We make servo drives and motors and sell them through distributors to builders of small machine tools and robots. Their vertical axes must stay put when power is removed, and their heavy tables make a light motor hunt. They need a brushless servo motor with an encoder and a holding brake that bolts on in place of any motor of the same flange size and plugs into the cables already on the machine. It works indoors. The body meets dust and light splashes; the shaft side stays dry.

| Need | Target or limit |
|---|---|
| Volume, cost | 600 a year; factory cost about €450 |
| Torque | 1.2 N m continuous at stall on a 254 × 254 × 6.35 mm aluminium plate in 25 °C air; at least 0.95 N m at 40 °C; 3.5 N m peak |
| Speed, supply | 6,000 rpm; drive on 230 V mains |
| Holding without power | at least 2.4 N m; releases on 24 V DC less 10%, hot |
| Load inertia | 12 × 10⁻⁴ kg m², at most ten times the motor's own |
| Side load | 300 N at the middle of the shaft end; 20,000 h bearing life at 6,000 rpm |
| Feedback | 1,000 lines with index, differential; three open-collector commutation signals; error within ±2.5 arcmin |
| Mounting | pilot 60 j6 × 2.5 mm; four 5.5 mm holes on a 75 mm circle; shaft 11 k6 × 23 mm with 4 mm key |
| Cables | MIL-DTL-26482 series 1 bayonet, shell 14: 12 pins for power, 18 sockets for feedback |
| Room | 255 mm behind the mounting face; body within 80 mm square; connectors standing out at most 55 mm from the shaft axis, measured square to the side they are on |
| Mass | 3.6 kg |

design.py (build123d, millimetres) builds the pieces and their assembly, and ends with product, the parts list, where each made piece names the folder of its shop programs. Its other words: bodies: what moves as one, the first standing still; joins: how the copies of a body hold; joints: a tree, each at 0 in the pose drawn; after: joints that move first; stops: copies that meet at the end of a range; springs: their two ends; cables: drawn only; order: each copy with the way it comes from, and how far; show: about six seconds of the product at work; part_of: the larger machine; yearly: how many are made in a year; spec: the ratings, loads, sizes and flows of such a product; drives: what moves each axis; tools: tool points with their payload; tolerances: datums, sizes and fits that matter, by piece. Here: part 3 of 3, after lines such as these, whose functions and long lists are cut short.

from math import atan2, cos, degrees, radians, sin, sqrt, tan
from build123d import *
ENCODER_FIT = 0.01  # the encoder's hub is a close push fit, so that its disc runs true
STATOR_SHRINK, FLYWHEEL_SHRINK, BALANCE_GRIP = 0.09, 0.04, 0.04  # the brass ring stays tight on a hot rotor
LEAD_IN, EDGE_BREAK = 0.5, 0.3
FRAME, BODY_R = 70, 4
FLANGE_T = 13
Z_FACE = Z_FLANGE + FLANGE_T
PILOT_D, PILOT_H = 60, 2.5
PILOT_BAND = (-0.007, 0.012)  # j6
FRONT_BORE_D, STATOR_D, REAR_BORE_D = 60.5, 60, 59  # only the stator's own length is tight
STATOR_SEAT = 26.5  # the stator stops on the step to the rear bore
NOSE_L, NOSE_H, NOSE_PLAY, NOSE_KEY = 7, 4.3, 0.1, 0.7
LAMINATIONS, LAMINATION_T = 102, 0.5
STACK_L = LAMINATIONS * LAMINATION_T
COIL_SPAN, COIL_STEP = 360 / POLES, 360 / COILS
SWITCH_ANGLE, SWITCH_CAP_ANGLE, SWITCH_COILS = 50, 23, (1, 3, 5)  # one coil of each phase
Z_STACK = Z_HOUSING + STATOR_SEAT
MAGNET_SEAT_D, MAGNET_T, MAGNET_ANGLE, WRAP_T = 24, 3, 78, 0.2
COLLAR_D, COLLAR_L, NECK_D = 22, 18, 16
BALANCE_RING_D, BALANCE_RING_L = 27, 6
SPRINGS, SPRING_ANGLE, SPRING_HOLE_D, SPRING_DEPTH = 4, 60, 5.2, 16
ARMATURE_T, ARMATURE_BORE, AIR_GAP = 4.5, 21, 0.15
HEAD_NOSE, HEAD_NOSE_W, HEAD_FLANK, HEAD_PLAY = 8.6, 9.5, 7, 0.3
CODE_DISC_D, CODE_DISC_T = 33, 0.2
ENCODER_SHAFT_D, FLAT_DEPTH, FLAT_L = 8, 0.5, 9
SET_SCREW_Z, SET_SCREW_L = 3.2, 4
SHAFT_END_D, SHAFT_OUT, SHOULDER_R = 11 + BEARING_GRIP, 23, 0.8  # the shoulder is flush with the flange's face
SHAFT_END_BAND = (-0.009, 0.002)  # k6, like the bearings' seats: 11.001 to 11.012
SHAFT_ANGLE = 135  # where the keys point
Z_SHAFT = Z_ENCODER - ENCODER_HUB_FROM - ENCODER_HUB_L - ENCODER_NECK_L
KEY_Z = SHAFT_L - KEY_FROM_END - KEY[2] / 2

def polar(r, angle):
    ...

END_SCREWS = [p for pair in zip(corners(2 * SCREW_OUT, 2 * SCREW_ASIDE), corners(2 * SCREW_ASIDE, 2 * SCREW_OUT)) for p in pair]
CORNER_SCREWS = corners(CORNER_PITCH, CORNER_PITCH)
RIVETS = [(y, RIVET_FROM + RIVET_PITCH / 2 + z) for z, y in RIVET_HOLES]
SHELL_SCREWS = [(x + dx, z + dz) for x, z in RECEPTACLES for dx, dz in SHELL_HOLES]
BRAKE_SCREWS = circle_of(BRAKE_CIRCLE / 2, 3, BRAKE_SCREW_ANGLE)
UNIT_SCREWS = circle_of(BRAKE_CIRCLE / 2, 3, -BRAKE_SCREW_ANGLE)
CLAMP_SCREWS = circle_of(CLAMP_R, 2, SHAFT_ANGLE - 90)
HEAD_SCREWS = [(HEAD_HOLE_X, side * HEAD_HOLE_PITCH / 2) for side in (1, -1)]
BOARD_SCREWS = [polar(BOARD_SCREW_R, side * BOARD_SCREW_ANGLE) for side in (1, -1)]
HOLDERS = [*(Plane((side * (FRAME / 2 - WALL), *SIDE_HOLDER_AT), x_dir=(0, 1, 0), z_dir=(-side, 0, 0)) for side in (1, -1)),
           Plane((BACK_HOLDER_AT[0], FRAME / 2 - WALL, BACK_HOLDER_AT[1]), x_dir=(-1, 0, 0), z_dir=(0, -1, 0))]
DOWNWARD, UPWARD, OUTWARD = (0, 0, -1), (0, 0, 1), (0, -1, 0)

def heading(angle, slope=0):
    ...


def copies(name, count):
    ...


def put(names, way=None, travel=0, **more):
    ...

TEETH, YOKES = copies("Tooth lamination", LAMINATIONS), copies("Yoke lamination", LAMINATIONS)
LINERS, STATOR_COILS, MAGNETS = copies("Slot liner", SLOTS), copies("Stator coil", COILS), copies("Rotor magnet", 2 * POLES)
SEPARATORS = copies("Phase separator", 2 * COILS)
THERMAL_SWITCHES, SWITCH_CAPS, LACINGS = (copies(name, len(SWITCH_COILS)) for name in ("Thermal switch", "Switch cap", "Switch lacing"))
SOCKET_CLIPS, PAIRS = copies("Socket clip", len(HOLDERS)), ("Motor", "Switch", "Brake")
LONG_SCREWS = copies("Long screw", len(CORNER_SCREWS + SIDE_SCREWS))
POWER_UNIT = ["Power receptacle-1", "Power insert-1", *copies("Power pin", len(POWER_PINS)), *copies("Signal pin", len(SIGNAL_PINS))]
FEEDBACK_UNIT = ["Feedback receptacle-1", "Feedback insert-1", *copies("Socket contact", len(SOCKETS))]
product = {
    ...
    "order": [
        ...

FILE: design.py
        {"group": "stator pack", "steps": [
            put(TEETH[0]),
            *[put(name, UPWARD, 5) for name in TEETH[1:]],
            put(LINERS, UPWARD, 60),
            *[put(name, in_place="wound") for name in STATOR_COILS + SEPARATORS],
            put("@yoke", UPWARD, 75),  # at 150 C it has 0.06 of play; a tapered sleeve covers the end turns and leads it on
            *[put([switch, cap], heading(k * COIL_STEP + SWITCH_ANGLE), 15) for switch, cap, k in zip(THERMAL_SWITCHES, SWITCH_CAPS, SWITCH_COILS)],
            put(LACINGS, in_place="tied"),
        ]},
        put("@stator pack", UPWARD, 115),
        {"group": "rear end", "steps": [
            put("Rear plate-1"),
            put("Key pin-1", UPWARD, 10),
            put("Dowel-1", DOWNWARD, 10),
            put(copies("Plate sleeve", 2), DOWNWARD, 15),
            put("Wave spring-1", UPWARD, 15),
        ]},
        put("@rear end", DOWNWARD, 20),  # the leads' crimped contacts pass its slots, and then click into their plugs
        put(copies("Plate screw", len(END_SCREWS)), DOWNWARD, 20),
        {"group": "front end", "steps": [
            put("Front flange-1"),
            put(["Front bearing inner-1", "Front bearing outer-1"], UPWARD, 25),
            put("Retaining ring-1", UPWARD, 15),
        ]},
        {"group": "rotor pack", "steps": [
            put("Shaft-1"),
            put("Flywheel-1", UPWARD, 70),  # shrunk on before the magnets, which its heat would weaken
            put("Balance ring-1", DOWNWARD, 95),
            *[put(name, heading(90 * k + MAGNET_ANGLE / 2), 15) for k, name in enumerate(MAGNETS)],
            put("Magnet wrap-1", in_place="wound"),  # when it has cured, the rotor is balanced on its journals, with half keys
            put(["Rear bearing inner-1", "Rear bearing outer-1"], DOWNWARD, 75),
            put("Hub key-1", heading(SHAFT_ANGLE), 20),
            put("@front end", UPWARD, 50),  # pressed by a sleeve on the bearing's inner ring
            put("Shaft ring-1", UPWARD, 35),
        ]},
        put("@rotor pack", UPWARD, 190),  # lowered by its flange; a guide bush under the rear plate takes the shaft's tail before the magnets reach the teeth
        put(copies("Flange screw", len(END_SCREWS)), UPWARD, 25),
        {"group": "brake disc", "steps": [put("Friction disc-1"), put("Brake lining-1", DOWNWARD, 5), put("Brake lining-2", UPWARD, 5)]},
        {"group": "brake", "steps": [  # built with the poles uppermost and the disc centred on a mandrel; gap, release and torque are tested on the bench
            put("Brake body-1"),
            put("Brake coil-1", DOWNWARD, 25),
            put("Lead bush-1", heading(180), 10),
            put(copies("Brake spring", SPRINGS), DOWNWARD, 20),
            put("Brake armature-1", DOWNWARD, 10),
            put(copies("Brake spacer", len(UNIT_SCREWS)), DOWNWARD, 10),
            put("@brake disc", DOWNWARD, 10),
            put("Pressure plate-1", DOWNWARD, 10),
            put(copies("Unit screw", len(UNIT_SCREWS)), DOWNWARD, 20),
        ]},
        put("@brake", DOWNWARD, 60),
        put(copies("Brake screw", len(BRAKE_SCREWS)), DOWNWARD, 45),
        put("Brake hub-1", DOWNWARD, 35),
        put("Circlip-1", DOWNWARD, 25),
        {"group": "brake cover", "steps": [put("Brake housing-1"), put("Dust seal-1", UPWARD, 45), put(["Dowel-2", "Dowel-3"], DOWNWARD, 10)]},
        put("@brake cover", DOWNWARD, 60),  # the three plugs go through its windows first
        put(LONG_SCREWS[:4], DOWNWARD, 55),
        put(copies("Web grommet", 2), DOWNWARD, 15),
        put("Encoder mount-1", DOWNWARD, 20),
        put(copies("Mount screw", len(CLAMP_SCREWS)), DOWNWARD, 25),
        {"group": "code wheel", "steps": [put("Encoder hub-1"), put("Code disc-1", DOWNWARD, 10)]},
        put("@code wheel", DOWNWARD, 15),  # down on the feeler gauge, which takes up all the lengths before it
        put("Set screw-1", heading(SHAFT_ANGLE), 45),
        {"group": "board", "steps": [put("Encoder board-1"), put(["Line driver-1", "Signal buffer-1"], DOWNWARD, 10), put("Encoder header-1", DOWNWARD, 10), put("Read head-1", UPWARD, 10)]},
        put("@board", path=[[*polar(CODE_DISC_D / 2 - HEAD_NOSE + LEAD_IN, SHAFT_ANGLE), 0], [0, 0, -20]]),
        put(copies("Head screw", len(HEAD_SCREWS)), DOWNWARD, 20),
        put("Encoder cap-1", DOWNWARD, 20),
        put(copies("Cap screw", len(BOARD_SCREWS)), DOWNWARD, 15),
        put("Connector housing-1", DOWNWARD, 20),
        put(LONG_SCREWS[4:], DOWNWARD, 50),
        put(copies("Receptacle gasket", 2), OUTWARD, 10),
        put(POWER_UNIT, OUTWARD, 15),
        put(FEEDBACK_UNIT, OUTWARD, 15),
        put(copies("Receptacle screw", len(SHELL_SCREWS)), OUTWARD, 20),
        put("Earth lug-1", DOWNWARD, 45),
        put("Earth screw-1", DOWNWARD, 50),
        put("Encoder plug-1", DOWNWARD, 35),
        *[put(clip, path=[list(wall.z_dir), [0, 0, -25]]) for clip, wall in zip(SOCKET_CLIPS, HOLDERS)],
        *[put(f"{name} {half}-1", path=[list(way * (NOSE_L + LEAD_IN)), [0, 0, -25]])
          for name, wall in zip(PAIRS, HOLDERS) for half, way in (("socket", wall.z_dir), ("plug", wall.x_dir))],
        put("Cover gasket-1", DOWNWARD, 10),
        put("End cover-1", DOWNWARD, 10),
        put(copies("Cover screw", len(CORNER_SCREWS)), DOWNWARD, 15),
        put("Rating plate-1", (-1, 0, 0), 10),
        put(copies("Drive rivet", len(RIVETS)), (-1, 0, 0), 10),
        put("Shaft key-1", heading(SHAFT_ANGLE), 10),
    ],
    "show": [
        {"move": {"brake release": AIR_GAP}, "seconds": 0.4},
        {"move": {"shaft": 180}, "seconds": 1},
        {"move": {"shaft": 1260}, "seconds": 2.2},
        {"move": {"shaft": 0}, "seconds": 2},
        {"move": {"brake release": 0}, "seconds": 0.4},
    ],
    "tolerances": {  # the pilot and the shaft's end, the encoder hub's seat, and the two fits that heat loosens
        "Front flange": {"features": [{"at": [-PILOT_D / 2, 0, FLANGE_T + PILOT_H / 2], "size": list(PILOT_BAND)}]},
        "Shaft": {"features": [
            {"at": [-SHAFT_END_D / 2, 0, KEY_Z], "size": list(SHAFT_END_BAND)},
            {"at": [-(NECK_D + BALANCE_GRIP) / 2, 0, Z_STACK - BALANCE_RING_L / 2 - Z_SHAFT], "size": "h5"},
            {"at": [-(ENCODER_SHAFT_D - ENCODER_FIT) / 2, 0, FLAT_L / 2], "size": "h5"},
        ]},
        "Encoder hub": {"features": [{"at": [-ENCODER_SHAFT_D / 2, 0, SET_SCREW_Z], "size": "H6"}]},
        "Balance ring": {"features": [{"at": [NECK_D / 2, 0, BALANCE_RING_L / 2], "size": "H6"}]},
        "Finned housing": {"features": [{"at": [-STATOR_D / 2, 0, STATOR_SEAT + STACK_L / 2], "size": "H7"}]},
        "Yoke lamination": {"features": [{"at": [-(STATOR_D + STATOR_SHRINK) / 2, 0, LAMINATION_T / 2], "size": [-0.055, 0.03]}]},
    },
    "spec": {
        "size": [FRAME, None, Z_FACE + SHAFT_OUT],
        "grams": 2950,
        "mates": [["Front flange-1", "PCD 75"]],
        "volts": 230,
        "loads": [{"joint": "shaft", "newton_metres": 3.5}, {"on": "Shaft-1", "newtons": 300, "way": [1, 0, 0], "at": [0, 0, Z_FACE + SHAFT_OUT / 2]}],  # peak torque; a belt's pull, estimated
    },
}
